One of our biggest customers rents catering kit to sushi takeaways, supermarket counters and event kitchens. They want a countertop machine that turns loose cooked sushi rice into flat sheets, cuts them to length and hands each one out to the cook. New staff use it every week, it gets jammed, wiped down in a hurry and put back together wrongly, and it still has to go out again the next day. Plan on 1,500 a year. Build cost should stay under €1,500, including the tooling spread over five years.

Sheets are 200 mm wide to suit nori, 80 to 150 mm long and 8 to 11 mm thick, set from the front, and weigh up to 300 g. I need 600 of the longest an hour, with time for the cook to lift each one off. One fill is 10 kg of rice. Counters are crowded: at most 430 wide, 520 deep when nothing is being handed out, and 630 high, not counting the cord. The lid needs somewhere to go during filling that isn't the counter. Two people carry it, so stay under 40 kg. It runs on 230 V and should draw about 100 W on average.

Everything that touches rice must come out without tools for washing, and shouldn't go back in the wrong place unnoticed. Steam and splashes mustn't reach the electrics. Opening it has to stop it, there must be an emergency stop, and anything a hand can still reach while it runs may press with no more than 150 N. Our own shop does machining, welding, sheet metal and assembly, and we have regular suppliers for castings, mouldings, pressings, extrusions, powder metal, rubber, springs, finishing and electronics.

# The design

**What the brief comes down to**

- Rate: 600 an hour is 6 s a sheet, including the cook's hand.
- Flow: a sheet 200 wide and 11 thick, laid at 100 mm/s, takes 220 cm³/s.
- Volume: 10 kg of loose rice is about 14 litres.
- Pressing: I assume 50 kPa in the rice. This has to be tested.
- Abuse: jams must stall motors and break nothing.

**Getting rice from a tub to a sheet in 520 mm of depth**

| Choice | Taken | Alternative, and why it loses |
|---|---|---|
| Direction | Rice falls past agitators and rollers | Flat belt press: 337 of hopper, 150 of sheet and two 25 mm drums make 537 deep |
| Pressing | Two roller pairs | One pair needs deep flutes to grip, which mark the sheet. A third adds 51 and puts the lid at 621 of 630 |
| Delivery | Table that slides back inside | Fixed conveyor: to show a sheet where this table does, it stands out about 175, so 643 deep |
| Drive | A motor for each function | One motor needs clutches and fixes the ratio between the roller pairs, which sets compression |
| Outer covers | 3 mm ABS, 3.2 kg/m² | 1.5 mm stainless, 12 kg/m²: over some 0.85 m² it adds 7.5 kg and reaches 38.8 of 40 kg |

The body is 350 wide. The bay between the inner walls is 266. Gears run in the left column and the table's belt in the right one, with the motors behind a bulkhead.

**Keeping rice moving**

The hopper liner's flat walls stand at 60° or more. Below it the supply hopper's back lies at 45°, too flat for rice to slide by itself, so two agitators sweep it. Their 42 mm fingers pass about 4 to 6 mm from that wall.

If all 100 N of rice hung on fingers at a mean 30 mm, the agitators would need 3 N m. In a jam the rear one sees 5.2 × 30/22 = 7.1 N m. On one fingertip that bends an acetal finger to about 40 MPa. Acetal yields at some 65, or 50 in warm rice, so it bears a jam; many jams have to be tested.

**Pressing and setting thickness**

All four rollers are 50 mm in diameter and 200 long. The upper pair has 12 flutes 2.5 deep for grip; the lower has 24 only 1 deep. At 30 rpm the upper pair passes about 260 cm³/s at the 11 mm setting, against the 220 needed.

The front rollers hang on two 8 mm steel arms. One pivot replaces four slideways beside the rice. An idler turns on the pivot, so the upper roller's mesh never changes. The lower roller's idler lies in line with the arm: over the full travel its centre distance grows by only 0.09. An M10 screw moves the arms' tails by ±3.06, which gives a gap of 7 to 12.

**Cutting where fingers can reach**

The cover ends 39 above the table, and the open blade's edge is about 50 behind it. Fingers can get there, so force has to be limited. A crank pushes the acetal blade open but closes it only through a spring. The spring is stretched 25.6 at 2.9 N/mm, which gives 75 N. If a finger stops the blade, the crank pin runs on in a slot and the force stays below 140 N.

**Forces and drives**

| Axis | Needs, estimated | Has, rated / limit |
|---|---|---|
| Agitators | 3 N m | 4 / 5.2 |
| Upper rollers | 50 kPa × 200 × 16.8 mm gap × 25 mm radius = 4.2 N m | 4 / 5.2 |
| Lower rollers | 50 kPa × 200 × 13 mm of contact × 6.5 mm lever × 2 = 1.7 N m | 2.5 / 3 |
| Thickness nut | 50 kPa × 200 × 51 mm between the nips = 510 N; × 77.5/126 = 314 N to hold | 100 / 100 N |
| Cutter | 75 N × 10 mm = 0.75 N m | 1.1 / 1.6 |
| Table | about 5 N plus seal drag | 60 / 100 N |

The roller and nut figures are worst cases at the assumed 50 kPa. There the upper pair runs just over its rating, though inside its limit, for 1.5 s in every 6, so it has to be tested with cold, sticky rice. Five motors are 24 V, 20 W gearmotors with one flange, differing in ratio and shaft length. A jammed 100:1 gearhead stalls at 5.7 N m and bears 6. That puts 259 N on a 22-tooth gear, or 259/(8 × 2 × 0.33) = 49 MPa at the tooth root. This is too much for acetal gears in long service and easy for steel. The gearhead's own margin is only 5 %, without the driver's tolerance and the rotor's momentum. That peak must be worked out before release, and a stronger gearhead chosen if it passes 6.

Fingers set two of the limits. At 3.7 N m the lower rollers would pull with 154 N at the foot of a flute, so they are held to 3 N m: 3 N m / 24 mm = 125 N. The thickness motor could push its nut with 600 N, or 600 × 126/103 = 734 N at the lower rollers. It is held to 100 N, which gives 122. The thread bears the 314 N of pressing by itself: it rises 1.5 in 28 mm, a slope of 0.05, well below the friction of steel on acetal. Whether 100 N moves the gap with leftover rice in it, and whether the force at the rollers stays below 150 as the thread runs in, have to be tested.

**Materials and processes at 1,500 a year**

| Pieces | Material | Process and what it asks |
|---|---|---|
| Covers, deck, hopper shell | ABS; V0 near mains | Moulded: draft, even walls, rounded inner corners |
| Liner, lid, supply hopper, guide, retainer | PP | Moulded, 2.5 walls |
| Table, blade, cutting board, agitator combs | Acetal | Moulded; blade and combs over steel |
| Rollers | Acetal | Fluted profile, sawn; crests and sockets turned |
| Walls, bulkhead, arms | 304 | Laser; all but the arms bent |
| Shafts, housings | 303, 304 | Turned |
| Posts | Brass | Turned |
| Yoke bar, bearing caps | Aluminium | Turned |
| Gears of the roller and agitator trains | Sintered steel | Pressed |
| Table pinions | 303 | Turned, hobbed |
| Table rails | HDPE | Sawn profile |

The cost aim decides two of these. The roller and agitator trains hold 17 gears, eight of them identical drive gears and eight identical idlers, so each of those two powder dies sees 12,000 parts a year. The large sheets come to only 1,500 of each, so they stay on laser and brake without stamping dies.

**Washing, and putting it back**

Each roller is driven by a cross pin and held by a sprung plunger. Pushing it against the plunger, with about 13 N rising to 19, frees it. The only screws to undo are three thumb screws: two on the agitator retainer, one on the blade keeper. The upper pins are 26 long and a lower roller's slot is 24.5, so a lower roller can't go above. An upper roller does fit below, but then one roller is left over that fits nowhere. Blade pins of 5 and 4 mm stop the blade going in backwards. An agitator's square bush is 15 wide and the left slot 14.4, so it can't go in reversed. A reversed roller stands 5 too far right and blocks the rice guide.

**The dry room and its wiring**

One bent sheet forms floor, front and sloping roof. Sealant closes its sides and a foam strip its ridge. V-rings, lip seals and O-rings close the moving joints. No cable moves. Mains leads pass the left wall and signals the right, each through a grommet.

The bought 24 V supply gives 10.5 A; four motors at their limits take 5 A. The emergency stop and the lid and cover switches cut the motor rail through two relays. Bearings, seals, belt, sensors and switches are bought.

**Assembly and service**

1. Build the thickness unit, cutter drive and supply onto the bulkhead.
2. Add the left wall, board shelf, ties and table, then the right wall.
3. Seal the joints; hang the arms; fit gears and belt. Trim the thickness drive to 122 N on a force gauge between the lower shafts.
4. Fit deck and side covers.
5. Once the sealant has set, spray the bay. The dry room and both columns must be found dry. The columns hold the mains switch and the emergency stop, and need a borescope from the back, as a partition hides the switch.
6. Fit the rear panel.
7. Drop in the food parts, then safety cover, hopper and lid.

The rear panel comes off with four screws and gives access to the fuse.

**Check against the brief**

| Target | Verdict |
|---|---|
| 430 × 520 × 630 | Met: about 390 with lid holder and screw heads, 469, 570 |
| 40 kg | Met by estimate: 31.3 kg |
| 10 kg of rice | To be tested: about 13.8 litres, so rice must weigh 0.72 kg/l; if it is lighter, the liner must grow taller |
| Sheet 200 wide, 8 to 11 thick | Gap met, 7 to 12, set by keys at the front; setting it with leftover rice in it, and width (the rollers are 200 long) and thickness after springback, to be tested |
| 80 to 150 long, 300 g | Length met: a 150 mm sheet ends 25 before the columns. 300 g to be tested: at 11 thick that sheet is 330 cm³, so it must be pressed to 0.91 kg/l |
| 600 an hour | Met on speeds: 1.5 s laying, 0.4 cutting, 0.7 out, 1.4 back; 2 s left for ramps and the cook. Whether loose rice fills the upper rollers fast enough for 300 g in 1.5 s is to be tested |
| 230 V, 100 W | Voltage met; draw to be tested. Three feed motors at rated load take 79 W |
| 150 N | Missed, and the rest to be tested: the blade shuts with 140 at most, the table pushes with 100, the lower rollers pull with 3 N m / 25 mm = 120, or 125 at the foot of a flute, and the thickness drive closes them with 122. The blade's opening stroke, with 1.6 N m / 10 mm = 160 or more, presses harder, and must be limited as listed at the end. The upper front roller, which a slim finger can reach past the lower one, pulls with 5.2 N m / 22.5 mm = 231 at the foot of a flute, and must be screened as listed there |
| Stops when opened, emergency stop | Met by the circuit for emergency stop, lid and safety cover; the switches' release distances and the run-down are to be tested. Missed for the table: it pulls right out by hand and opens no safety switch, so one that opens only beyond its working travel must be added to that circuit |
| No tools; no unnoticed mix-up | No tools: met. Mix-ups: met for rollers, blade and agitators; other parts to be tested |
| Steam and splashes | To be tested; every machine is also sprayed before its rear panel goes on |
| Place for the lid | Met: holder on the left side, 27.5 wide inside for the lid's side edge, 23 thick |
| 1,500 a year, €1,500 | Processes suit the volume; not costed: parts, labour and tooling over 7,500 machines must be added up before release. Shared motors, pressed gears, sawn rollers and laser-cut sheet serve the cost |

Weak spots: the blade can be reached and relies on limited force. Its overtravel of 1 mm is set by hand in the motor's slots. The sealing depends on careful beads. The pressing force, up to 314 N at the nut, is too high for the small ball bearing under the thickness screw, which should take about a quarter of its static 0.9 kN axially, or 225 N. A thrust bearing must take that force, while the ball bearing only guides the screw, and has to be tested.

**Fingers at the outlet**

- The crank must push the blade open through a spring too, kept below 150 N. Its room in the rod has to be worked out.
- The edge must be too blunt to cut skin at 140 N. That has to be tested, and may tear the rice.
- A rib across the inside of the safety cover must keep fingers off the upper front roller. Between cover and lower front roller 11 to 16 are open now, depending on the thickness set. A torque limit can't help: 150 N × 22.5 mm = 3.4 N m, and pressing needs 4.2. The rib's gap to the lower roller, which moves by 5, has to be worked out.

None of the three is in the model that follows yet, and each holds up its release.

design.py (build123d, millimetres) builds the pieces and their assembly, and ends with product, the parts list, where each made piece names the folder of its shop programs. Its other words: bodies: what moves as one, the first standing still; joins: how the copies of a body hold; joints: a tree, each at 0 in the pose drawn; stops: copies that meet at the end of a range; loops: pins that close a linkage; couples: gears, screws, belts and cables; springs: their two ends; cables: drawn only; order: each copy with the way it comes from, and how far; show: about six seconds of the product at work; comes_out: pulls right out; along: threaded on before the wire is fixed; carries: the load of its use; yearly: how many are made in a year; spec: the ratings, loads, sizes and flows of such a product; drives: what moves each axis; tools: tool points with their payload. Part 1 of 5:

FILE: design.py
"""Sushi rice sheet machine: hopper, two agitators, two roller pairs, a shutter blade and a sliding table.

x runs across, with 0 in the middle of the bay; y from the toes of the columns to the back; z up from the counter.
A pair (y, z) is the place of an axis that runs across the machine.
"""
import math
from collections import defaultdict, namedtuple
from contextlib import contextmanager

from build123d import *


def tan(degrees):
    return math.tan(math.radians(degrees))


def polar(centre, distance, degrees):
    return centre[0] + distance * math.cos(math.radians(degrees)), centre[1] + distance * math.sin(math.radians(degrees))


def bearing_of(a, b):
    return math.degrees(math.atan2(b[1] - a[1], b[0] - a[0]))


def apex(a, to_a, b, to_b, hand):
    """The point that lies to_a from a and to_b from b; hand 1 is left of the line a to b."""
    span = math.dist(a, b)
    return polar(a, to_a, bearing_of(a, b) + hand * math.degrees(math.acos((to_a ** 2 + span ** 2 - to_b ** 2) / (2 * to_a * span))))


# ---------------------------------------------------------------- Body
LEFT, RIGHT = -1, 1
FLANK = {LEFT: 178, RIGHT: 172}  # outer faces of the side covers
BAY = 133  # half the width between the inner walls
DEPTH, HEIGHT = 468, 570
FOOT_HEIGHT, FOOT_TOP_D, FOOT_SOLE_D, FOOT_X, FOOT_Y = 17, 31, 27, 151, (85, 425)
KNEE, LEAN = 75, 5  # the columns stand upright to the knee, then lean back
TOE_IN = 4  # their faces turn outward by this angle
EAVES, DECK_TOP = 398, 413
SKIN, LINING = 3, 2.5  # walls of the ABS covers and of the PP food parts
COVE = SKIN / 2  # inside corners between moulded walls
DRAFT, LEAST_DRAFT, SHUT_OFF = 1, 0.6, 3
RETURN_RIM = 2.2  # a side cover's rear return thins to this: its inside leans by SHUT_OFF, so that core and cavity can shut beyond its ends
SEAM = 0.4
FRONT_R, REAR_R, EDGE_R = 5, 7, 1.5  # upright corners, and the rounded edges at seams and recesses
SIDE_FIXINGS = [(187.5, 190), (337.5, 190)]
COVER_BOSSES, COVER_SLACK = [(56, 296), (25, 30), (440, 360)], 1  # the first locates the cover; slots at the others take up its shrinkage
PARTITION_Y, PARTITION_Z, PARTITION_WALL, PARTITION_DEPTH = (50, 215), (29.5, 215), 2.2, 27  # between mains leads and gears
BOSS_D, BOSS_CORE, STANDOFF_LENGTH = 10, 4.2, 30
ROCKER_X, ROCKER_Z, ROCKER_BEZEL, ROCKER_BODY = -157, 170.5, (21, 29), (17, 25)
RECESS_X, RECESS_Z, RECESS_Y = -140.5, (149, 192), 14


def column_y(z):
    """The inner edge of a column's face at height z."""
    return max(z - KNEE, 0) * tan(LEAN)


# ---------------------------------------------------------------- Deck, hopper and lid
DECK_NOTCH_X, DECK_NOTCH_Y = 118, 63
DECK_SCREWS = [(side * 152, y) for side in (LEFT, RIGHT) for y in (112, 420)]
DECK_OPENING, DECK_RIB_X, DECK_RIB = 108.5, 118, 9
THUMB_SCREWS, INSERT = [(side * 114.5, 178) for side in (LEFT, RIGHT)], (5, 8)
TOWER_TOP, TOWER_Y, TOWER_HALF, TOWER_R = 526, 438, (52, 44), 4
HATCH_TOP, HATCH_HALF = 514, (46, 36)
TOWER_SCREWS = [(-25, 428), (25, 428)]
SWITCH_PITCH, LID_SWITCH_Z = 20, 510
# A second lid switch, in a post between shell and liner, opens as soon as the lid is tipped up by its grip
SWITCH_POST, SWITCH_POST_D, SWITCH_POST_TOP, SWITCH_POST_DRAFT = (150, 53), 16, 547, 1.2
FRONT_REED, FRONT_MAGNET, FRONT_MAGNET_Z, MAGNET_BOSS_Z = (10.8, 30), (18, 8), 552, 556
RIM, LINER_TOP = 545, 551
PILASTER_X, CORNER_R = 120, 7
# z, inset from the flanks, y of the pilasters, half width and y of the middle panel, its bow, y of the back
SHELL_ROWS = [(DECK_TOP, 3, 30, 115, 47, 1, 465), (530, 1, 24.5, 104, 24.3, 4.8, 467), (540, -1.7, 22, 104, 21.8, 5, 468.7),
              (RIM, -1.8, 21.9, 104, 21.7, 5, 468.8)]
SHELL_WALL = 3.5
SHELL_COVE, PILASTER_R, RUN_OUT_R = 2, 3, 40  # inside corners; a pilaster's edge; both corners of the step beside it, where that has run out
LID_FOOT, LID_EDGE, LID_RIB_INSET = 553, 567, 7
GRIP_HALF, GRIP_TOP = 119, 561
TOWER_RECESS = ((60, 50), (436, 438.5), (465, 469))  # the hopper's recess for the tower: half width, front and back, at the deck and at the rim
POCKET_HALF, POCKET_Y, POCKET_FLOOR = (28, 37), (446, 432), 546  # the lid's pocket hangs in that recess: sizes at its floor and at its top
MAGNET_PITCH, MAGNET_Y = 38, 454
# z, left, right, front, back and corner radius of the liner's inside. Its walls stand at 60 degrees or more, so that the rice slides
LINER_ROWS = [(409, -93.5, 93.5, 101, 303, 12), (424, -94.5, 94.5, 100, 304, 12), (LINER_TOP, -163, 157, 40, 377, 65)]

# ---------------------------------------------------------------- Safety cover
FACE_HALF, FACE_TOP, RAIL_HALF, RAIL_FLAT, RAIL_R = 116, 411, 132, 9, 4
# z, y of the side rails, y of the middle face
GUARD_ROWS = [(102, 18, 54), (110, 13, 50), (126, 9.5, 42.3), (150, 11.5, 31), (397, 33, 57.5)]
STAR_PITCH, STAR_Z, GROOVE_WIDTH = 29, 295.5, 1.3
GROOVE_DEPTH, GROOVE_FLOOR = 0.3, 0.05
GUARD_SHOULDER = 395.5
GUARD_TIES = CLIP_TIE, PAD_TIE = (60, 216), (78, 386)
GUARD_STOP, GUARD_STOP_PIN = (16.2, 138), (5, 8)  # a pin, clinched in each wall, stands behind the side rail
CLIP_WIDTH, CLIP_HALF = 3.2, 9.8
CLIP_X, CLIP_BARB, CLIP_SLIT, GUARD_MAGNET, GUARD_MAGNET_D = 108, 0.6, 11, (111, 340), 10

# ---------------------------------------------------------------- Rear panel and lid holder
REAR_HALF, REAR_FOOT = 157.5, 75
REAR_SCREWS = [(side * 124.5, z) for side in (LEFT, RIGHT) for z in (90, 375)]
INLET_X, INLET_Z, INLET_BEZEL = 83, 138, (24, 33)
INLET_BODY = (20.6, 29.2)  # snap-in filter inlet IEC 60320 C14, for a cut-out of 20.8 x 29.4
NICHE_HALF, NICHE_TOP, NICHE_DEPTH = 28, 175, 22
CORD_CLIP_Z, CORD_D, LEDGE_TOP, LEDGE, LEDGE_R = 91, 6.5, 100, 5, 8  # the niche's ledge brings the clip in line with the plug
LABEL_SEATS, LABEL_SEAT_DEPTH = [(-106, 35, 146, 186), (-111, 35, 95, 136), (-145, -113, 100, 136), (116, 148, 105, 140)], 0.3
HOLDER_Y, HOLDER_SHEET, HOLDER_REACH, HOLDER_Z, HOLDER_LIP, HOLDER_FLARE, HOLDER_R = (168, 357), 1.5, 29, (180, 201, 279), 12, 40, 4

# ---------------------------------------------------------------- Operating panel: (across, height above the counter)
PANEL_X, PANEL_WIDTH, PANEL_Z, FOIL, EMBOSS = 151, 31, (85, 385), 0.3, 0.8
PANEL_SEAT, PANEL_MARGIN = 0.5, 0.75  # the membrane lies in a shallow seat
PANEL_WALL = SKIN - PANEL_SEAT
STOP_Z, STOP_HEAD_D, STOP_HOLE, STOP_FLUTES = 357.5, 29, 16, 24
LEGEND_Z, WARNING_Z, WARNING_SIDE, LABEL = (338, 384), 92, 25, 0.25
DISPLAY_Z, DISPLAY_WINDOW, LENS = 280.5, (24, 13), 0.5
KEYS = {"PRESET": (6.5, 303, 12, 12), "UP": (-6.8, 264, 11, 12), "DOWN": (6.8, 264, 11, 12), "SELECT": (6.5, 205, 12, 12),
        "CONTINUE": (6.5, 188, 12, 12), "DOUBLE": (6.5, 171, 12, 12), "START": (0, 139, 25, 13)}
LAMPS = [*[(-8.5, z) for z in (312, 303, 294)], *[(-10, z) for z in (250.5, 240.7, 230.9, 221.1)], *[(-8.5, z) for z in (188, 171)]]
PANEL_SCREWS = [(3, 320), (5, 246), (-5, 199), (0, 154), (0, 101)]
PANEL_BOARD_WIDTH, PANEL_BOARD_Z, PANEL_PLUG_Z, PANEL_SPACER, LAMP_D, BOARD = 28, (96, 326), 112, 6.5, 3, 1.6

# ---------------------------------------------------------------- Table
TABLE_HALF, TABLE_TOP, TABLE_FOOT, TABLE_SKIRT_FOOT = 130, 63, 50.5, 52.5
TABLE_FRONT, TABLE_OUT, TABLE_R = -44, -222, 8
TABLE_LENGTH, TABLE_HOME, TABLE_SKIN = 365, 72, 3.5
RUNNER_X, KEEL_X, NOTCH_HALF, NOTCH_DEPTH, DIMPLE_X, DIMPLE_Y, DIMPLE_D, DIMPLE_DEPTH = 83, 32, 15, 6, 109, 15, 9, 1.2
SKIRT_NICK_Y, SKIRT_NICK = (8.5, 17), 6
RACK_MODULE, PINION_TEETH, PINION_X, PINION_FACE, PINION_HUB = 1.5, 18, 59, 26, (20, 7)
PINION_AXIS, TRACK_ROLLER_LENGTH = (122, 44), 28
RAIL_WIDTH, RAIL_HEIGHT, RAIL_LIP, RAIL_PLAY, RAIL_SIDE_PLAY, RAIL_END = 11, 9, 5, 0.8, 0.8, 20
RAIL_MITRE, RAIL_HOLE = 60, 4.3  # each end is a ramp of 30 degrees
RAIL_LENGTH, FRONT_RAIL_LENGTH, FRONT_RAIL_Y, LOWER_RAIL_Y, UPPER_RAIL_Y = 275, 90, 10, 145, 104
PULLEY_TEETH, BELT_PITCH, BELT_LENGTH, BELT_WIDTH, BELT_THICK, BELT_ANGLE, BELT_TAKE_UP = 20, 5, 420, 9, 2, 34, 2

# ---------------------------------------------------------------- Chassis
PLATE, SHEET = 2.5, 2
WALL_OUT = BAY + PLATE
FLOOR, BULKHEAD_Y, BULKHEAD_KNEE, BULKHEAD_TOP, TAB_HEIGHT = 75, 192, 258, 397, 22
RIDGE = (BULKHEAD_Y + BULKHEAD_TOP - BULKHEAD_KNEE, BULKHEAD_TOP)
RIDGE_FLANGE, FOAM_Y, FOAM, BEAD = 19, RIDGE[0] + 10, (12, 6), (7, 1.5)  # foam strip and sealant bead: width and thickness
WALL_BACK, WALL_TOP = DEPTH - 2 * SKIN, EAVES - 0.5
SHELF_Z, SHELF_Y = 184, (350, 450)
BULKHEAD_SCREWS = [(286, FLOOR + 14), (425, FLOOR + 14), (BULKHEAD_Y + 14, 205), polar(polar((BULKHEAD_Y, BULKHEAD_KNEE), 160, 45), 14, -45)]
SHELF_SCREWS = [(y, SHELF_Z + SHEET - 14) for y in (370, 430)]
GROMMETS = {LEFT: (385, 135), RIGHT: (318, 216)}  # mains on the left, signals on the right
GROMMET_HOLE, GROMMET_BORE = 22, 17
TIE_D, TIE_SPIGOT, YOKE_D, YOKE_SPIGOT, YOKE_BORE = 12, 8, 25, 14, 15.5  # the bore clears the thickness screw until the bar stops on the walls
CLEAR = {3: 3.4, 4: 4.5, 5: 5.5, 6: 6.6}
PITCH = {3: 0.5, 4: 0.7, 5: 0.8, 6: 1, 8: 1, 10: 1.5}
SUNK_D = {3: 7, 4: 9}  # countersinks for ISO 10642
CLINCH = {3: (4.2, 6.3, 1.5), 4: (5.4, 7.9, 2), 6: (8.7, 11, 4)}  # shank, body and height of a self-clinching nut

# ---------------------------------------------------------------- Rollers, agitators and gear trains
ROLLER_D, ROLLER_HALF, LOWER_GAP, UPPER_GAP, GAP_TRAVEL = 50, 100, 9.5, 16, 2.5
ROLLER_PITCH = 51  # the two pairs nearly touch, so that no rice gets out between them
# Idlers and the rear agitator's gear have BIG_TEETH. All gears are of steel and run greased; each idler turns on a ball bearing.
MODULE, TEETH, BIG_TEETH, GEAR_FACE, BACKLASH = 2, 22, 30, 8, 0.3
MESH, BIG_MESH = MODULE * (TEETH + BIG_TEETH) / 2, MODULE * BIG_TEETH
LOWER_FRONT = (89, 124)
UPPER_FRONT = (LOWER_FRONT[0], LOWER_FRONT[1] + ROLLER_PITCH)
LOWER_REAR, UPPER_REAR = polar(LOWER_FRONT, ROLLER_D + LOWER_GAP, 0), polar(UPPER_FRONT, ROLLER_D + UPPER_GAP, 0)
PIVOT, YOKE = polar(UPPER_FRONT, MESH, 90), (215, 150)
GUIDE_TIE = (172, PIVOT[1])
FRONT_AGITATOR, REAR_AGITATOR = (146, 302), (210, 363)
AXIS = {"upper front roller": UPPER_FRONT, "upper rollers": UPPER_REAR, "lower front roller": LOWER_FRONT, "lower rollers": LOWER_REAR,
        "agitators": FRONT_AGITATOR, "rear agitator": REAR_AGITATOR,
        "upper swing idler": PIVOT, "lower swing idler": polar(LOWER_FRONT, MESH, -90),
        "agitator idler": apex(FRONT_AGITATOR, MESH, REAR_AGITATOR, BIG_MESH, -1)}
AXIS["upper idler"] = apex(PIVOT, BIG_MESH, UPPER_REAR, MESH, 1)
AXIS["lower idler"] = apex(AXIS["lower swing idler"], BIG_MESH, LOWER_REAR, MESH, -1)
AXIS["upper motor idler"] = polar(AXIS["upper idler"], BIG_MESH, 0)
AXIS["lower motor idler"] = polar(LOWER_REAR, MESH, -5)
AXIS["agitator motor idler"] = polar(AXIS["agitator idler"], BIG_MESH, -15)
AXIS["upper motor"] = polar(AXIS["upper motor idler"], MESH, -20)
AXIS["lower motor"] = polar(AXIS["lower motor idler"], MESH, 12)
AXIS["agitator motor"] = polar(AXIS["agitator motor idler"], MESH, -10)
TABLE_MOTOR = polar(PINION_AXIS, (BELT_LENGTH - PULLEY_TEETH * BELT_PITCH) / 2, BELT_ANGLE)
# Each gear, and the one before it in its train
MESHES = [("upper idler", "upper rollers"), ("upper swing idler", "upper idler"), ("upper front roller", "upper swing idler"),
          ("upper motor idler", "upper idler"), ("upper motor", "upper motor idler"),
          ("lower idler", "lower rollers"), ("lower swing idler", "lower idler"), ("lower front roller", "lower swing idler"),
          ("lower motor idler", "lower rollers"), ("lower motor", "lower motor idler"),
          ("agitator idler", "agitators"), ("rear agitator", "agitator idler"), ("agitator motor idler", "agitator idler"),
          ("agitator motor", "agitator motor idler")]
IDLERS = [name for name in AXIS if name.endswith("idler")]
COUNT = {name: BIG_TEETH if name in (*IDLERS, "rear agitator") else TEETH for name in AXIS}
PHASE = {"upper rollers": 0, "lower rollers": 0, "agitators": 0}
for wheel, before in MESHES:
    line = bearing_of(AXIS[before], AXIS[wheel])
    PHASE[wheel] = (line + 180 - 180 / COUNT[wheel] + (line - PHASE[before]) * COUNT[before] / COUNT[wheel]) % (360 / COUNT[wheel])

# Along a joint, from the outer face of the inner wall outward
SHAFT_D, SHAFT_FLAT, COLLAR_D = 10, 4, 12
CROSS_PIN_D, CROSS_PIN_IN, CROSS_PINS = 4, 3.2, {"upper": 26, "lower": 22}  # a lower roller's slot doesn't take the upper shafts' long pins
BEARING, SMALL_BEARING = (10, 22, 6, 13.8), (8, 19, 6, 11.5)  # 6900 and 698: bore, outside, width, inner ring
HOUSING_D, HOUSING_NOSE, FLANGE_D, FLANGE, SPIGOT, HOUSING_PCD = 28, -20, 46, 5, 6, 38
SEAT, SPACER, SPACER_D, GEAR_PLANE, STUB_PLANE, RING_GROOVE = -18, 12.5, 13.5, 19, 12, (23, 1.1)  # pulleys and crank sit at STUB_PLANE
ROLLER_END, DRIVE_NOSE, SUPPORT_NOSE = ROLLER_HALF - WALL_OUT, 7.5, 5.5
# A roller's idle end sits on a centre pin, which turns with it in the sprung plunger. On the pin's short land it can tip by 10 degrees.
CENTRE_D, CENTRE_LAND, CENTRE_COLLAR, CENTRE_TAIL = 8, 1.5, (14, 2), 6
PLUNGER_D, PLUNGER_BACK, PLUNGER_SET, PLUNGER_PUSH, SUPPORT_FLOOR, SUPPORT_END = 16, -13, 1.5, 13.5, 13, 15  # a roller holds it PLUNGER_SET off its stop
SPRING_D, SPRING_WIRE, SPRING_COILS, SPRING_FREE = 13, 1, 6, 41
SEAL_CORD, SEAL_GROOVE, SEAL_SQUEEZE, SEAL_AT = 1.5, 2, 0.25, -17  # O-rings that wipe plungers and push rods
LEAD_IN, HOLE_EASE = (2, 20), 0.6  # length and angle of the cones that open the push rods' rings; chamfer of the cross holes that pass them
V_RING = 4.5  # fitted width of the VA-12 and VA-18, which are 5.5 free
SHIELD_D, SHIELD, SHIELD_RING = 45, 1.5, 6  # a VA-28, 7.5 free and so wide when fitted, presses a shield over the slot round each front housing
LIP_SEAL = (16, 4)  # outside and width of the pinion shaft's seals
ARM, ARM_GAP, ARM_NECK, PIVOT_D, PIVOT_END_PLAY = 8, 0.5, 18, 14, 0.7
ARM_PLANE = ARM_GAP + FLANGE
PIVOT_SHOULDER = ARM_PLANE + ARM + PIVOT_END_PLAY / 2
POST_FOOT_D, IDLER_LIP = 20, (19, 1)
POST_RELIEF = 2.5  # a counterbore in the post's foot clears the countersunk screw's head and run-out, so that it clamps the wall
IDLER_SEAT = GEAR_PLANE + IDLER_LIP[1]
POST_LENGTH = IDLER_SEAT + BEARING[2] - 0.3
CAP_D, CAP_HEIGHT, CAP_PCD = 40, 8.5, 30
MOTOR_SQUARE, MOTOR_LENGTH, MOTOR_OFFSET, MOTOR_PCD, MOTOR_PILOT = 60, 85, 10, 70, 24
GEARHEAD = {"agitator motor": 100, "upper motor": 100, "lower motor": 50, "cutter crank": 20, "table motor": 20}
AGITATOR_R, AGITATOR_HALF, SLEEVE_D, FINGER_PITCH, TONGUE, TONGUE_END = 42, 90, 18, 34, 5.6, 110
FINGER_ROOT, FINGER_TIP = (4, 17), (3.2, 8.5)  # thickness and width on the axis and at the tip: 37 MPa in one finger at the torque limit
AGITATOR_SHIFT, AGITATOR_PLAY = 5, 0.3  # along its axis: to come off its joint, and at each face of the bush's flange
# An agitator hangs in its joint's pocket, 1.2 clear of the left slot. Its idle end turns in a square bush, which only the right slot takes.
IDLE_JOURNAL, JOURNAL_SLOT = (9, 103), {LEFT: 14.4, RIGHT: 15.1}
BUSH_SQUARE, BUSH_R, BUSH_BORE, BUSH_FLANGE = 15, 4.5, 9.2, (22, 3)
JOINT_HEAD_D, JOINT_HEAD, JOINT_POCKET = 18, (105.5, 115), (14.6, 6, 5)
SUPPLY_FOOT, SUPPLY_HALF, SUPPLY_FRONT, SUPPLY_OUTLET, SUPPLY_BACK, SUPPLY_FLANGE = 250, (98.3, 100.3), (102, 92), 162, 312, 18
SPOUT_FOOT, SPOUT_LEAN = 230, 24  # the supply hopper's spout reaches into the rice guide
GUIDE_TOP, GUIDE_THROAT, GUIDE_FOOT, GUIDE_Y, GUIDE_FINS = 236, 201, 99, (98.6, 148), (116, 122)
CHEEK_Y, CHEEK_STEP = (99, 147.5), (140, 138, 146)  # the guide's cheeks at the throat; y, foot and top of their step before the lower rear shaft
PANE_HALF, PANE_TOP, PANE_TONGUE, PANE_SLANT = (5.5, 7), 247, (1.5, 1.1), 5  # the rice sensor's window: half width at its foot and its top

# ---------------------------------------------------------------- Thickness screw and cutter
SCREW_Y, SCREW_D, SCREW_LEAD, SCREW_Z = YOKE[0], 10, PITCH[10], (113, 207)  # the screw passes through the yoke bar, so the nut is loaded on its axis
NUT_WIDTH, NUT_HEIGHT, NUT_Y = 36, 47, (198.5, 234)
BRACKET_HALF, BRACKET_BACK, BRACKET_WEB, BRACKET_FLANGE = 44, 238, 4, 8
BRACKET_SCREWS = [(x, z) for x in (-30, 30) for z in (SCREW_Z[0] + BRACKET_FLANGE / 2, SCREW_Z[1] - BRACKET_FLANGE / 2)]
COUPLING_D, COUPLING_LENGTH, COUPLING_HUB, COUPLING_Z, STUB_D, STUB_FLAT = 14, 22, 7, 178, 6, 2.5  # a jaw coupling between motor and screw
NUT_TRAVEL = GAP_TRAVEL * (YOKE[0] - PIVOT[0]) / (PIVOT[1] - LOWER_FRONT[1])
ROD_X, ROD_Z, ROD_D, ROD_Y, CROSSHEAD_Y = 116, 89, 10, (74, 245), 237
GUIDE_BLOCK, GUIDE_SCREW_X = (32, 16, 36), 11
THROW, CONROD, CRANK_Z, CRANK_D, CRANK_FACE, CUTTER_MOTOR_X = 10, 99, 114, 36, 10, 43
CRANK_AXIS = (CROSSHEAD_Y + math.sqrt((CONROD + THROW) ** 2 - (CRANK_Z - ROD_Z) ** 2), CRANK_Z)
CRANK_ANGLE = bearing_of(CRANK_AXIS, (CROSSHEAD_Y, ROD_Z))
STROKE = CRANK_AXIS[0] - CROSSHEAD_Y - math.sqrt((CONROD - THROW) ** 2 - (CRANK_Z - ROD_Z) ** 2)
# As drawn the edge just lands on the board. The motor is then set 1 further back in its slots, and the spring takes up that overtravel
CUTTER_FOOT_SCREWS, CUTTER_SETTING = [(CUTTER_MOTOR_X - 18, CRANK_AXIS[0] + y) for y in (-12, 28)], 2
# The crank pushes the blade open, but draws it shut only through a spring of 75 N: on a finger the crank pin runs on in the rod's slot, at 140 N at most.
CRANK_PIN_D, CRANK_PIN_FOOT_D, CRANK_PIN_BORE, LINK_SLOT = 10, 16, 5.1, 22.5
EYE_D, EYE_LENGTH, EYE_REACH, HOOK_HOLE, PIN_PLAY = 15, 15, 9.5, 3, 0.5
LINK_D, LINK_WIRE, LINK_COILS, LINK_FREE = 20, 2.3, 15, 72  # the spring pulls on the middle of the cross head, and the rod lies beside it
LINK_FITTED = CONROD + ROD_D / 2 - EYE_REACH - HOOK_HOLE / 2 + 2 * LINK_WIRE
STAND_PINS, STAND_FACE, STAND_X, STAND_Z, STAND_WALL = [(112, 78.5), (163, 78.5)], 127.6, (106, 109.5), (75, 84.5, 97), 3.5
BLADE_HALF, BLADE_Z = 105, (88, 95.5)
BLADE_Y = (82, STAND_FACE + (BLADE_Z[0] - STAND_Z[1]) * tan(LEAST_DRAFT) - STROKE)
BLADE_LAND, BLADE_BEVEL, BLADE_FACET = 0.4, 20, 9
SPINE_HALF, SPINE_Y, SPINE_Z, SPINE_TONGUE = (98, 107), (83.5, 95.5), 89.7, 3.5  # a stainless spine in the blade keeps its bow to 0.1
BLADE_PINS, BLADE_PIN_LENGTH = {88: 5, 100: 4}, 20  # y and diameter: the blade seats only with its edge to the board
BLADE_LUG, BLADE_PLAY = 3.6, 1.2
SCRAPER_HALF, SCRAPER_TOP, SCRAPER_LAND, SCRAPER_BEVEL = 99, 108.4, 0.5, 27

# ---------------------------------------------------------------- Electrics
SUPPLY_UNIT, SUPPLY_AT, SUPPLY_HOLES = (130, 86, 43), (-60, 412), [(-39, 0), (39, 0)]
EARTH_AT = (30, 425)
FUSE_BLOCK, FUSE_AT, FUSE_PITCH = (44, 20, 16), (70, 402), 34  # the mains fuse, behind the rear panel
LOOP_X, LOOP_Z = 126, 109.5  # a service loop in the inlet's lead lets the rear panel come off far enough to plug it in and to reach the fuse
CONTROL_SIZE, CONTROL_AT, CONTROL_STANDOFF = (180, 90), (0, 400), 8
CONTROL_HOLES = [(x, y) for x in (-85, 0, 85) for y in (-40, 40)]
PLUGS = {"LOWER": (-65, -33), "UPPER": (-42, -33), "AGITATOR": (-19, -33), "THICKNESS": (24, -33), "CUTTER": (47, -33), "TABLE": (70, -33),
         "SUPPLY": (-72, 33), "COVER": (-57, 33), "LID": (-42, 33), "LID_FRONT": (-27, 33), "STOP": (-12, 33),
         "CUTTER_SHUT": (11, 33), "THICKNESS_HOME": (23, 33), "RICE": (35, 33), "SHEET": (47, 33), "TABLE_HOME": (59, 33), "PANEL": (73, 33)}
SENSOR_D, SENSOR_LENGTH, LONG_SENSOR, SENSOR_GAP = 8, 20, 45, 1
SENSORS = {"RICE": (128, 241), "SHEET": (27, 67.5), "TABLE_HOME": (TABLE_HOME + TABLE_LENGTH - 5, 57),
           "CUTTER_SHUT": (round(ROD_Y[1] + STROKE - SENSOR_D / 2), ROD_Z)}  # on the right wall
# How far each nose stands in the bay. The push rod's tail covers the last only once the blade is through the sheet; half a turn on, it is open.
SENSOR_REACH = dict.fromkeys(SENSORS, 1) | {"CUTTER_SHUT": BAY - ROD_X - ROD_D / 2 - SENSOR_GAP}
YOKE_SENSOR, YOKE_SENSOR_NOSE = (35, YOKE[0]), YOKE[1] + YOKE_D / 2 + NUT_TRAVEL + SENSOR_GAP
COVER_SWITCH, REFLECTOR, REFLECTOR_AT = (60, GUARD_MAGNET[1]), (26, 13, 1), (SENSORS["SHEET"][0], 70)
MOUNT, MOUNT_BORE, MOUNT_HEIGHT = 20, 13, 11  # cable tie mounts
LOOM_X, LOOM_Y, LOOM_Z = WALL_OUT + MOUNT_HEIGHT, 48, 272  # the signal leads rise at y and run back at z
MAINS_X, MAINS_RISER, MAINS_FLOOR = -164, 38, FOOT_HEIGHT + PLATE + MOUNT_HEIGHT

# ================================================================ Features that several pieces use
ADD, CUT, KEEP = Mode.ADD, Mode.SUBTRACT, Mode.INTERSECT
BASED = (Align.CENTER, Align.CENTER, Align.MIN)
Hole = namedtuple("Hole", "at along d depth kind")  # kind: "tap", "ream", "drill", "sunk" or "seat" (a step in a hole); at is the mouth


def level(z):
    return Plane.XY.offset(z)


def across(x):
    """Sketch plane with (y, z) as its axes."""
    return Plane.YZ.offset(x)


def facing(y):
    """Sketch plane with (x, z) as its axes; it looks to the front."""
    return Plane.XZ.offset(-y)


def outline(points, radius=0):
    """A closed outline. A point (u, v, r) has a corner radius of its own."""
    area = sum(a[0] * b[1] - a[1] * b[0] for a, b in zip(points, [*points[1:], points[0]]))
    points = points if area > 0 else points[::-1]
    with BuildSketch() as sketch:
        Polygon(*[p[:2] for p in points], align=None)
        for p in points:
            if r := p[2] if len(p) > 2 else radius:
                fillet(sketch.vertices().sort_by_distance((p[0], p[1], 0))[0], r)
    return sketch.sketch.face()


def oblong(u0, u1, v0, v1, radius=0):
    return outline([(u0, v0), (u1, v0), (u1, v1), (u0, v1)], radius)


def mirrored(half):
    """The points of an outline that is symmetric about u = 0, from those of its right half."""
    return [*half, *[(-p[0], *p[1:]) for p in half[::-1] if p[0]]]


def prism(plane, shape, depth, mode=ADD):
    return extrude(plane * shape, depth, dir=plane.z_dir, mode=mode)


def blend(sections):
    """A solid with straight flanks through (plane, outline) pairs."""
    return Solid.make_loft([(plane * shape).outer_wire() for plane, shape in sections], ruled=True)


def rib(plane, u0, u1, v0, v1, height):
    """A rib that stands on the plane, with draft."""
    lean = abs(height) * tan(LEAST_DRAFT)
    return blend([(plane, oblong(u0, u1, v0, v1)), (plane.offset(height), oblong(u0 + lean, u1 - lean, v0 + lean, v1 - lean))])


def at_height(edges, z):
    return edges.filter_by_position(Axis.Z, z - 0.01, z + 0.01)


def coved(room):
    """A room whose ceiling is rounded into its walls."""
    return room.fillet(COVE, room.faces().sort_by(Axis.Z)[-1].edges())


def pegs(plane, spots, d, depth, mode=ADD, draft=0):
    """Round bosses or holes, from the plane along its normal; d is at the far end."""
    with Locations(plane), Locations(*spots):
        if draft:
            Cone(d / 2 + depth * tan(draft), d / 2, depth, align=BASED, mode=mode)
        else:
            Cylinder(d / 2, depth, align=BASED, mode=mode)


def machine(holes):
    for hole in holes:
        mouth = Plane(hole.at, z_dir=hole.along)
        pegs(mouth, [(0, 0)], hole.d, hole.depth, CUT)
        if hole.kind == "sunk":
            point(mouth, SUNK_D[int(hole.d)], 90)


def slots(plane, spots, d, travel, depth, turn=0):
    """Holes that are drawn out by travel each way."""
    with BuildSketch(plane) as sketch, Locations(*spots):
        SlotCenterToCenter(2 * travel, d, turn)
    extrude(sketch.sketch, depth, mode=CUT)


def point(plane, d, angle):
    """The cone that a drill's point leaves."""
    with Locations(plane):
        Cone(d / 2, 0, d / 2 / tan(angle / 2), align=BASED, mode=CUT)


def spin(profile, mode=ADD):
    """Revolves a half section of (radius, z) points about z."""
    revolve(Plane.XZ * outline(profile), Axis.Z, mode=mode)


def bent(points, thickness, radius):
    """The section of a bent strip. The points run along one face; the metal lies to the left of them."""
    ways = [bearing_of(a, b) for a, b in zip(points, points[1:])]
    near, far = [points[0]], [polar(points[0], thickness, ways[0] + 90)]
    for p, a, b in zip(points[1:], ways, ways[1:]):
        turn = (b - a + 180) % 360 - 180
        near.append((*p, radius + thickness * (turn > 0)))
        far.append((*polar(p, thickness / math.cos(math.radians(turn / 2)), a + turn / 2 + 90), radius + thickness * (turn < 0)))
    return outline([*near, points[-1], polar(points[-1], thickness, ways[-1] + 90), *far[::-1]])


def flange(corner, outward, up, length, height, thickness):
    """A flange with its reliefs. corner: the middle of its outside corner line."""
    plane = Plane(corner, x_dir=outward, z_dir=Vector(outward).cross(Vector(up)))
    root = -2 * thickness - 1.5
    prism(plane.offset(-length / 2 - thickness), oblong(root, thickness, -0.1, thickness + 0.1), length + 2 * thickness, CUT)
    prism(plane.offset(-length / 2), bent([(root, 0), (0, 0), (0, height)], thickness, thickness), length)


def toothed(module, teeth, backlash, turn=0):
    """An involute gear's outline, 20 degrees, with a tooth on the u axis."""
    pitch = module * teeth / 2
    base, root, tip = pitch * math.cos(math.radians(20)), pitch - 1.25 * module, pitch + module
    involute = lambda r: math.degrees(math.tan(a := math.acos(min(base / r, 1))) - a)
    half = lambda r: 90 / teeth - math.degrees(backlash / 4 / pitch) + involute(pitch) - involute(r)
    start = max(base, root + module / 3)
    radii = [root, *[start + (tip - start) * k / 4 for k in range(5)]]
    with BuildSketch() as sketch:
        with BuildLine():
            for k in range(teeth):
                middle = turn + 360 * k / teeth
                rise, fall = ([polar((0, 0), r, middle + hand * half(r)) for r in radii] for hand in (-1, 1))
                for flank in (rise, fall):
                    Line(*flank[:2])
                    ThreePointArc(*flank[1:4])
                    ThreePointArc(*flank[3:])
                ThreePointArc(rise[-1], polar((0, 0), tip, middle), fall[-1])
                ThreePointArc(fall[0], polar((0, 0), root, middle + 180 / teeth), polar((0, 0), root, middle + 360 / teeth - half(root)))
        make_face()
    return sketch.sketch.face()


def dee(d, flat):
    """A round with one flat, toward +u."""
    with BuildSketch() as sketch:
        Circle(d / 2)
        with Locations((flat + d / 2, 0)):
            Rectangle(d, d, mode=CUT)
    return sketch.sketch.face()


def key_flat(d, flat, start):
    prism(level(start), oblong(flat, d, -d, d), 3 * d, CUT)


def motor_screws(axis):
    return [polar(polar(axis, MOTOR_OFFSET, 0), MOTOR_PCD / 2, 45 + 90 * k) for k in range(4)]


def pair(centre, pcd, degrees=0):
    return [polar(centre, pcd / 2, degrees + turn) for turn in (0, 180)]


# ================================================================ Covers
PANEL_NORMAL = Vector(tan(TOE_IN), -1, tan(LEAN)).normalized()
PANEL_UP = Vector(0, tan(LEAN), 1).normalized()
PANEL = Plane((PANEL_X, (PANEL_X - BAY) * tan(TOE_IN) - KNEE * tan(LEAN), 0), x_dir=PANEL_UP.cross(PANEL_NORMAL),
              z_dir=PANEL_NORMAL).offset(-PANEL_SEAT)
RECESS = Plane((-BAY, RECESS_Y, 0), x_dir=(1, -tan(TOE_IN), 0), z_dir=(-tan(TOE_IN), -1, 0))
ROCKER = RECESS.shift_origin(RECESS.from_local_coords((ROCKER_X + BAY, ROCKER_Z)))


def on_panel(u, z):
    """Where a spot at height z lies in the sloping plane of the panel."""
    return u, z / PANEL_UP.Z


def side_body(side, inset, past=0):
    back, lean = (DEPTH - RETURN_RIM, tan(SHUT_OFF)) if inset else (DEPTH, tan(LEAST_DRAFT))

    def plan(z):
        front, flank = column_y(z) + inset, FLANK[side] - inset
        points = [(BAY - past, front - past * tan(TOE_IN)), (flank, front + (flank - BAY) * tan(TOE_IN), FRONT_R - inset),
                  (flank, back - (flank - BAY) * lean, REAR_R - inset), (BAY - past, back + past * lean)]
        return level(z), outline([(side * p[0], *p[1:]) for p in points])
    return blend([plan(z) for z in (FOOT_HEIGHT - 1 - past, KNEE, EAVES + 1 + past)])


def recess_outline(grow):
    x, (z0, z1), reach = RECESS_X + BAY + grow, RECESS_Z, 50
    return outline([(x, z0 - grow, 5 + grow), (x, z1 + grow, 5 + grow), (x - reach, z1 + grow + reach * tan(2)), (x - reach, z0 - grow - reach * tan(2))])


def rocker_recess(grow):
    return Solid.extrude(RECESS.offset(-grow) * recess_outline(grow), RECESS.z_dir * 30)


def recess_mouth():
    """It rounds the edge between the recess and the column's face."""
    z = sum(RECESS_Z) / 2
    face = Plane((-BAY, column_y(z), z), x_dir=RECESS.x_dir, z_dir=(-tan(TOE_IN), -1, tan(LEAN)))
    rows = [(-EDGE_R, -0.3), (-0.3 * EDGE_R, 0.3 * EDGE_R), (0.1, EDGE_R)]
    return Solid.make_loft([(face.offset(out) * recess_outline(grow).moved(Pos(0, -z))).outer_wire() for out, grow in rows])


def column_window(side):
    """The opening in a column's face, for the rocker, or for the display with the membrane's seat round it; it runs straight back."""
    w, h = ROCKER_BODY
    back_to = lambda plane, shape, depth: Solid.extrude((plane * shape).moved(Pos(0, -80, 0)), (0, 80 + depth / -plane.z_dir.Y, 0))
    if side == LEFT:
        return back_to(ROCKER, oblong(-w / 2 - 0.25, w / 2 + 0.25, -h / 2 - 0.1, h / 2 + 0.1, 1), SKIN)
    seat = panel_strip(PANEL_WIDTH + 2 * PANEL_MARGIN, (PANEL_Z[0] - PANEL_MARGIN, PANEL_Z[1] + PANEL_MARGIN), 3 + PANEL_MARGIN)
    return back_to(PANEL, seat, 0).fuse(back_to(PANEL, window(1.2), PANEL_WALL))


def panel_hole(spot, d):
    return Hole(PANEL.from_local_coords(on_panel(*spot)), -PANEL.z_dir, d, PANEL_WALL, "drill")


PANEL_HOLES = [panel_hole((0, STOP_Z), STOP_HOLE + 0.25), *[panel_hole(key[:2], 8) for key in KEYS.values()], *[panel_hole(lamp, LAMP_D) for lamp in LAMPS]]
SUNK_HOLES, COUNTERSINK = [panel_hole(spot, CLEAR[3]) for spot in PANEL_SCREWS], SUNK_D[3]


def rear_notch(side, past):
    """The room of the rear panel, which closes the back above its foot. Its sill falls toward the bay, for the mould to shut on"""
    x0, x1, sill, top = side * (BAY - 1), side * (REAR_HALF + SEAM), REAR_FOOT - SEAM, EAVES + past
    return Solid.extrude(facing(DEPTH - 10) * outline([(x0, sill - abs(x1 - x0) * tan(SHUT_OFF)), (x1, sill, 5), (x1, top), (x0, top)]), (0, 10 + past, 0))


def side_cover(side):
    flank, fall = FLANK[side], 50 * tan(LEAST_DRAFT)
    inward = Plane((side * (flank - SKIN), 0, 0), x_dir=(0, 1, 0), z_dir=(-side, 0, 0))
    spots = lambda places: [(y, -side * z) for y, z in places]
    with BuildPart() as cover:
        add(side_body(side, 0))
        prism(facing(-1), outline([(side * BAY, FOOT_HEIGHT), (side * (BAY + 50), FOOT_HEIGHT + fall), (side * (BAY + 50), WALL_TOP - fall),
                                   (side * BAY, WALL_TOP)]), -DEPTH - 2, KEEP)
        ends = cover.faces().sort_by(Axis.Z)
        fillet([edge for end in (ends[0], ends[-1]) for edge in end.edges() if abs(edge.center().X) > BAY + 1], EDGE_R)
        room = side_body(side, SKIN, 1)
        if side == LEFT:
            add([rocker_recess(0), recess_mouth()], mode=CUT)
            room = room.cut(rocker_recess(SKIN))
        add(room, mode=CUT)
        add(rear_notch(side, 2), mode=CUT)
        pegs(inward, spots(SIDE_FIXINGS), BOSS_D, flank - SKIN - WALL_OUT - STANDOFF_LENGTH, draft=DRAFT)
        pegs(inward.offset(-SKIN), spots(SIDE_FIXINGS), CLEAR[4], 20, CUT)
        boss, mouth = flank - SKIN - WALL_OUT, inward.offset(flank - SKIN - WALL_OUT - INSERT[1] - 1)
        pegs(inward, spots(COVER_BOSSES), BOSS_D, boss, draft=LEAST_DRAFT)
        pegs(mouth, spots(COVER_BOSSES), INSERT[0], INSERT[1] + 1, CUT)
        pegs(Plane((side * WALL_OUT, 0, 0), x_dir=(0, 1, 0), z_dir=(side, 0, 0)), [(y, side * z) for y, z in COVER_BOSSES], BOSS_CORE, boss, CUT, LEAST_DRAFT)
        add(column_window(side), mode=CUT)
        if side == LEFT:  # the mains leads run under and before this partition
            (y0, y1), (z0, z1) = PARTITION_Y, PARTITION_Z
            add(rib(inward, y0, y0 + PARTITION_WALL, z0, z1, PARTITION_DEPTH))
            add(rib(inward, y0, y1, z0, z0 + PARTITION_WALL, PARTITION_DEPTH))
    return cover.part


def make_left_cover():
    return side_cover(LEFT)


def make_right_cover():
    with BuildPart() as cover:
        add(side_cover(RIGHT))
        machine(PANEL_HOLES)
        with Locations(PANEL), Locations(*[on_panel(*spot) for spot in PANEL_SCREWS]):
            CounterSinkHole(CLEAR[3] / 2, COUNTERSINK / 2, PANEL_WALL, 90)
    return cover.part


def deck_body(inset, foot=EAVES):
    def plan(z):
        i, front = inset + (z - EAVES) * tan(DRAFT), column_y(EAVES)
        half = lambda s: [(s * (DECK_NOTCH_X + i), DECK_NOTCH_Y + i), (s * (DECK_NOTCH_X + i), front + i - 1, max(4 - inset, 2)),
                          (s * (FLANK[s] - i), front + i + (FLANK[s] - BAY) * tan(TOE_IN), FRONT_R - inset), (s * (FLANK[s] - i), DEPTH - i, REAR_R - inset)]
        return level(z), outline(half(RIGHT) + half(LEFT)[::-1])
    return blend([plan(foot), plan(DECK_TOP - inset)])


def tower_body(inset, foot=DECK_TOP - 1):
    def plan(z):
        half = TOWER_HALF[0] + (TOWER_HALF[1] - TOWER_HALF[0]) * (z - DECK_TOP) / (TOWER_TOP - DECK_TOP) - inset
        front, back = TOWER_Y + inset + (z - DECK_TOP) * tan(2), DEPTH - inset - (z - EAVES) * tan(DRAFT)
        return level(z), outline(mirrored([(half, front, 8 - inset), (half, back, min(inset, 2))]))
    return blend([plan(foot), plan(TOWER_TOP - inset)])


def sensor_tower():
    """Its root is rounded into the deck, as far as the deck's rounded rear edge."""
    half = TOWER_HALF[0] + 2 * COVE
    with BuildPart() as tower:
        add(tower_body(0))
        fillet(tower.faces().sort_by(Axis.Z)[-1].edges().filter_by(lambda edge: edge.center().Y < TOWER_Y + 20), TOWER_R)
        prism(level(DECK_TOP - 1), oblong(-half, half, TOWER_Y - 2 * COVE, DEPTH - 2), 1)
        fillet(at_height(tower.edges(Select.NEW), DECK_TOP).sort_by(Axis.Y)[0], COVE)
    return tower.part


def hatch(grow, foot=EAVES):
    slope = (HATCH_HALF[0] - HATCH_HALF[1]) / (HATCH_TOP - EAVES)
    return outline(mirrored([(HATCH_HALF[0] + grow + (EAVES - foot) * slope, foot), (HATCH_HALF[1] + grow, HATCH_TOP + grow, 2 + grow)]))


def supply_plan(z, grow):
    """The inside of the supply hopper at height z, grown by so much."""
    t = (z - SUPPLY_FOOT) / (DECK_TOP - SUPPLY_FOOT)
    half, front = (a + (b - a) * t for a, b in (SUPPLY_HALF, SUPPLY_FRONT))
    knee = SUPPLY_FOOT + SUPPLY_BACK - SUPPLY_OUTLET
    back = SUPPLY_OUTLET + z - SUPPLY_FOOT + grow * 1.4 if z < knee - 1 else SUPPLY_BACK + grow + (z - knee) * tan(2)
    if z < SUPPLY_FOOT:
        back = SUPPLY_OUTLET - (SUPPLY_FOOT - z) * tan(SPOUT_LEAN) + grow
    return level(z), oblong(-half - grow, half + grow, front - grow, back, 6 + grow)


def switch_post(inset):
    r, height = SWITCH_POST_D / 2 - inset, SWITCH_POST_TOP - inset - DECK_TOP + SKIN
    return Solid.make_cone(r + height * tan(SWITCH_POST_DRAFT), r, height, Plane((*SWITCH_POST, DECK_TOP - SKIN)))

def make_deck():
    under = Plane((0, 0, DECK_TOP - SKIN), x_dir=(1, 0, 0), z_dir=(0, 0, -1))
    with BuildPart() as deck:
        add(deck_body(0))
        fillet(deck.faces().sort_by(Axis.Z)[-1].edges().filter_by(lambda edge: edge.center().Y < DEPTH - 0.5), 1.5)
        add(sensor_tower())
        add([coved(deck_body(SKIN, EAVES - 1)), coved(tower_body(SKIN, EAVES - 1))], mode=CUT)
        prism(facing(DEPTH - 8), hatch(SEAM, EAVES - 1), -10, CUT)
        # Opening for the supply hopper, with ribs beside it that carry the rice to the walls
        prism(level(DECK_TOP), oblong(-DECK_OPENING, DECK_OPENING, SUPPLY_FRONT[1] - LINING - 0.6, SUPPLY_BACK + LINING + 1.2, 4), -SKIN, CUT)
        for side in (LEFT, RIGHT):
            add(rib(under, side * DECK_RIB_X - 1, side * DECK_RIB_X + 1, -436, -DECK_NOTCH_Y - 1.5, DECK_RIB))
            for y in (130, 190, 250, 310):
                add(rib(under, *sorted((side * DECK_RIB_X, side * (BAY + 1))), -y - 1, -y + 1, DECK_TOP - SKIN - WALL_TOP - 1))
            # This one stands on the wall and closes the bay toward the side cavity.
            add(rib(under, *sorted((side * BAY, side * (BAY + 2.2))), -FOAM_Y - FOAM[0] / 2, -column_y(EAVES) - 2, DECK_TOP - SKIN - WALL_TOP))
            # Fences that locate the hopper shell
            x = FLANK[side] - SHELL_ROWS[0][1] - SHELL_WALL - 0.5
            add(rib(level(DECK_TOP), *sorted((side * x, side * (x - 2))), 42, 454, 4))
            for y in (38, 458.5):
                add(rib(level(DECK_TOP), *sorted((side * 132, side * 158)), y, y + 2, 4))
        # A cross rib presses the foam strip on the bulkhead's ridge.
        add(rib(under, -BAY - 1, BAY + 1, -FOAM_Y - 1.1, -FOAM_Y + 1.1, DECK_RIB))
        add(switch_post(0))
        fillet(at_height(deck.edges(Select.NEW), DECK_TOP), COVE)
        add(switch_post(LINING), mode=CUT)
        # Bosses for the inserts of the two thumb screws
        pegs(under, [(x, -y) for x, y in THUMB_SCREWS], 2 * INSERT[0], INSERT[1] + 2 - SKIN, draft=DRAFT)
        pegs(under.offset(-SKIN), [(x, -y) for x, y in THUMB_SCREWS], INSERT[0], INSERT[1] + 2, CUT)
        # Screw wells, and bosses for the tower cover
        pegs(under, [(x, -y) for x, y in DECK_SCREWS], 15, DECK_TOP - SKIN - WALL_TOP, draft=DRAFT)
        pegs(under.offset(-SKIN), [(x, -y) for x, y in DECK_SCREWS], 10, DECK_TOP - WALL_TOP - SKIN, CUT, DRAFT)
        pegs(level(WALL_TOP), DECK_SCREWS, CLEAR[4], SKIN, CUT)
        pegs(under, [(x, -y) for x, y in TOWER_SCREWS], 6.5, 9, draft=DRAFT)
        pegs(under.offset(-0.5), [(x, -y) for x, y in TOWER_SCREWS], 2.3, 10, CUT)
    return deck.part


HATCH = Plane((0, DEPTH + EAVES * tan(DRAFT), 0), x_dir=(1, 0, 0), z_dir=(0, -1, -tan(DRAFT)))
HATCH_FOOT, SWITCH_BOSS = (EAVES + 0.5, DECK_TOP - SKIN - 9), 10.5


def make_tower_cover():
    with BuildPart() as cover:
        prism(HATCH, hatch(0, HATCH_FOOT[0]), LINING)
        pegs(HATCH.offset(LINING), pair((0, LID_SWITCH_Z), SWITCH_PITCH), 6.5, SWITCH_BOSS - LINING, draft=2)
        pegs(-HATCH.offset(SWITCH_BOSS), pair((0, -LID_SWITCH_Z), SWITCH_PITCH), 2.1, SWITCH_BOSS - 2, CUT, 1.6)
        # The foot is screwed up to the deck through two open slots; the middle one passes the switch's cable.
        toe, (z0, z1) = TOWER_SCREWS[0][1] - 8, HATCH_FOOT
        add(blend([(facing(DEPTH - 1), oblong(-40, 40, z0, z1 + 0.4)), (facing(toe), oblong(-39.2, 39.2, z0 + 0.6, z1 - 0.1))]))
        fillet(cover.edges(Select.NEW).sort_by(Axis.Z)[-1], COVE)
        for x, y, half in [*[(x, y, 1.7) for x, y in TOWER_SCREWS], (0, DEPTH - 15, 4)]:
            prism(level(z0 - 1), outline([(x - half - 0.5, toe - 1), (x + half + 0.5, toe - 1), (x + half, y + half, 1.5), (x - half, y + half, 1.5)]), 6, CUT)
    return cover.part


def hopper_plan(row, inset=0, z=None, steps=False):
    """The hopper's plan: two pilasters, and the bowed panel that sinks in between them. The shell's steps have rounded corners."""
    height, narrow, pilaster, half, panel, bow, back = row
    i, sunk = inset, min((panel - pilaster + 0.2) / 17, 1)
    end = lambda s: [(s * (half + i * sunk), panel + i), (s * (PILASTER_X + i * sunk), pilaster + i), (s * (FLANK[s] - narrow - i), pilaster + i + 4),
                     (s * (FLANK[s] - narrow - i), back - i)]
    points = end(RIGHT) + end(LEFT)[::-1]
    with BuildSketch() as sketch:
        with BuildLine():
            Polyline(points)
            ThreePointArc(points[-1], (0, panel + i - bow), points[0])
        make_face()
        fillet([v for v in sketch.vertices() if abs(v.X) > 150], max(CORNER_R - i, 1.5))
        if steps:
            for (x, y), radius in zip(end(RIGHT), (SHELL_COVE + i, max(PILASTER_R - i, SHELL_COVE))):
                fillet([sketch.vertices().sort_by_distance((side * x, y, 0))[0] for side in (LEFT, RIGHT)], radius if sunk > 0.5 else RUN_OUT_R)
    return level(height if z is None else z), sketch.sketch.face()


def niche_plan(z, grow, at=None, mouth=0):
    t = (z - DECK_TOP) / (RIM - DECK_TOP)
    half, front, back = (a + (b - a) * t for a, b in TOWER_RECESS)
    return level(at or z), outline(mirrored([(half + grow, front - grow, 6 + grow), (half + 1.5 + grow, back - 9 - grow / 2, mouth),
                                             (half + 26 + grow, back + 7 - grow / 2), (half + 27 + grow, back + 15)]))


def shell_body(inset):
    niche = blend([niche_plan(z, inset, mouth=SHELL_COVE * bool(inset)) for z in (DECK_TOP - 2, RIM + 2)])
    return blend([hopper_plan(row, inset, steps=True) for row in SHELL_ROWS]).cut(niche)


def make_hopper_shell():
    with BuildPart() as shell:
        add(shell_body(0))
        fillet(shell.edges().group_by(Axis.Z)[0], EDGE_R)
        add(shell_body(SHELL_WALL), mode=CUT)
    return shell.part


def liner_funnel(grow, past=0):
    rows = [(LINER_ROWS[0][0] - past, *LINER_ROWS[0][1:]), *LINER_ROWS[1:-1], (LINER_TOP + past, *LINER_ROWS[-1][1:])]
    lift, wide = (0, -0.25, 0), (1, 1.03, 1.13)
    return blend([(level(z + grow * dz), oblong(x0 - grow * k, x1 + grow * k, y0 - grow * k, y1 + grow * k, r + grow))
                  for (z, x0, x1, y0, y1, r), dz, k in zip(rows, lift, wide)])


def liner_rim(inset, foot=RIM):
    with BuildPart() as rim:
        add(blend([hopper_plan(SHELL_ROWS[-1], inset, foot), hopper_plan(SHELL_ROWS[-1], inset + 0.2, LINER_TOP - inset)]))
        if not inset:
            fillet(rim.edges().group_by(Axis.Z)[-1], 1.2)
        add(blend([niche_plan(RIM, inset, RIM - 2), niche_plan(RIM, inset + 0.3, LINER_TOP + 1)]), mode=CUT)
    return rim.part


def make_hopper_liner():
    with BuildPart() as liner:
        add(liner_rim(0))
        add(liner_rim(LINING, RIM - 1), mode=CUT)
        # A bead inside the shell's rim centres the liner
        for side in (LEFT, RIGHT):
            x = FLANK[side] - SHELL_ROWS[-1][1] - SHELL_WALL - 1
            add(rib(level(LINER_TOP - LINING), *sorted((side * x, side * (x - 1.6))), 33, 461, -7))
        add(liner_funnel(LINING))
        add(liner_funnel(0, 0.01), mode=CUT)
    return liner.part


def lid_sky(inset):
    """All that lies above the lid's top, which is crowned from front to back."""
    y0, y1 = 15, DEPTH + 2
    with BuildSketch() as crown:
        with BuildLine():
            arc = ThreePointArc((y0, LID_EDGE - inset), ((y0 + y1) / 2, HEIGHT - inset), (y1, LID_EDGE - inset))
            Polyline(arc @ 1, (y1, HEIGHT + 9), (y0, HEIGHT + 9), arc @ 0)
        make_face()
    return Solid.extrude(across(-200) * crown.sketch.face(), (400, 0, 0))


def lid_ring(inset, foot, top, lean=0.4):
    return blend([hopper_plan(SHELL_ROWS[-1], inset + 0.8, foot), hopper_plan(SHELL_ROWS[-1], inset + 0.8 + lean, top)])


def lid_body(inset, foot=LID_FOOT):
    return lid_ring(inset, foot, HEIGHT + 1).cut(lid_sky(inset))


def lid_pocket(grow):
    return blend([(level(z), oblong(-half - grow, half + grow, front - grow, DEPTH + 50, r + grow))
                  for z, half, front, r in zip((POCKET_FLOOR - grow, HEIGHT + 2), POCKET_HALF, POCKET_Y, (6, 15))])


def lid_grip():
    return Solid.extrude(facing(-10) * outline(mirrored([(GRIP_HALF + 0.5, LINER_TOP - 1), (GRIP_HALF, GRIP_TOP, 3)])), (0, 40, 0))


def make_lid():
    _, x0, x1, y0, y1, r = LINER_ROWS[-1]
    with BuildPart() as lid:
        add(lid_body(0, POCKET_FLOOR - LINING))
        fillet(lid.faces().sort_by(Axis.Z)[-1].edges(), 2)
        add(Solid.extrude(level(LID_FOOT) * oblong(-DEPTH, DEPTH, 0, DEPTH + 9), (0, 0, -20)).cut(lid_pocket(LINING)), mode=CUT)
        add(lid_pocket(0), mode=CUT)
        add(lid_body(LINING, LID_FOOT - 1).cut(lid_pocket(LINING)), mode=CUT)
        add(lid_grip(), mode=CUT)
        # An inner rim stands on the liner and shows behind the finger grip.
        rim = lid_ring(LID_RIB_INSET, LINER_TOP, HEIGHT, -0.2).cut(lid_ring(LID_RIB_INSET + 1.3, LINER_TOP - 1, HEIGHT + 1, 0.2))
        add(rim.cut(lid_sky(LINING / 2), Solid.make_box(2 * POCKET_HALF[1] + 12, 30, 30, Plane((-POCKET_HALF[1] - 6, DEPTH - 25, RIM)))))
        # Four fences reach into the liner
        for fence in [(x0 + 3, x0 + 4.8, y0 + r, y1 - r), (x1 - 4.8, x1 - 3, y0 + r, y1 - r), (x0 + r, x1 - r, y0 + 3, y0 + 4.8),
                      (x0 + r, x1 - r, y1 - 5, y1 - 3.2)]:
            add(rib(level(HEIGHT), *fence, RIM + 2 - HEIGHT).cut(lid_sky(LINING / 2)))
        pegs(level(POCKET_FLOOR - LINING), pair((0, MAGNET_Y), MAGNET_PITCH), CLEAR[3], LINING, CUT)
        # Boss for the front magnet
        add(Solid.make_cone(3.2, 3.4, HEIGHT - MAGNET_BOSS_Z, Plane((*SWITCH_POST, MAGNET_BOSS_Z))).cut(lid_sky(LINING / 2)))
        pegs(level(MAGNET_BOSS_Z), [SWITCH_POST], 2.3, 9.2, CUT)
    return lid.part


FACE_SLOPE = (GUARD_ROWS[-1][2] - GUARD_ROWS[-2][2]) / (GUARD_ROWS[-1][0] - GUARD_ROWS[-2][0])
FACE = Plane((0, GUARD_ROWS[-2][2], GUARD_ROWS[-2][0]), x_dir=(1, 0, 0), z_dir=(0, -1, FACE_SLOPE))


def face_y(z):
    return FACE.origin.Y + (z - FACE.origin.Z) * FACE_SLOPE


MAGNET_SEAT = Plane((GUARD_MAGNET[0], face_y(GUARD_MAGNET[1]) + SKIN + 0.3, GUARD_MAGNET[1]), z_dir=(0, 1, 0))


def guard_body(inset, half=RAIL_HALF + 5, back=100):
    """All that lies behind the safety cover's face, or so much further in."""
    def plan(z, rail, face):
        return level(z), outline(mirrored([(FACE_HALF + 0.85 * inset, face + inset, COVE + inset),
                                           (RAIL_HALF - RAIL_FLAT + 0.85 * inset, rail + inset, max(RAIL_R - inset, COVE)), (half, rail + inset), (half, back)]))
    low, high = GUARD_ROWS[0], FACE_TOP + 2
    return blend([plan(low[0] - 2, low[1] + 1.2, low[2] + 1), *[plan(*row) for row in GUARD_ROWS[1:-1]],
                  plan(high, GUARD_ROWS[-1][1] + (high - GUARD_ROWS[-1][0]) * tan(LEAN), face_y(high))])


def clipped(points, box):
    """A convex outline cut down to the box (u0, u1, v0, v1)."""
    for axis, limit, way in ((0, box[0], 1), (0, box[1], -1), (1, box[2], 1), (1, box[3], -1)):
        kept = []
        for a, b in zip(points, [*points[1:], *points[:1]]):
            da, db = way * (a[axis] - limit), way * (b[axis] - limit)
            kept += [a] * (da >= 0) + [tuple(p + (q - p) * da / (da - db) for p, q in zip(a, b))] * (da * db < 0) if da != db else [a] * (da >= 0)
        points = kept
    return points


def shrunk(points, by):
    """A convex outline drawn in toward its middle, by so much on average."""
    sides = list(zip(points, [*points[1:], *points[:1]]))
    round_about, area = sum(math.dist(a, b) for a, b in sides), abs(sum(a[0] * b[1] - a[1] * b[0] for a, b in sides)) / 2
    weights = [math.dist(*sides[(k + 1) % 3]) / round_about for k in range(3)] if len(points) == 3 else [1 / len(points) for _ in points]
    if not points or 2 * area < 1.6 * by * round_about or area == 0:
        return []
    middle, keep = [sum(w * p[k] for w, p in zip(weights, points)) for k in (0, 1)], 1 - by * round_about / (2 * area)
    return [tuple(m + (q - m) * keep for m, q in zip(middle, p)) for p in points]
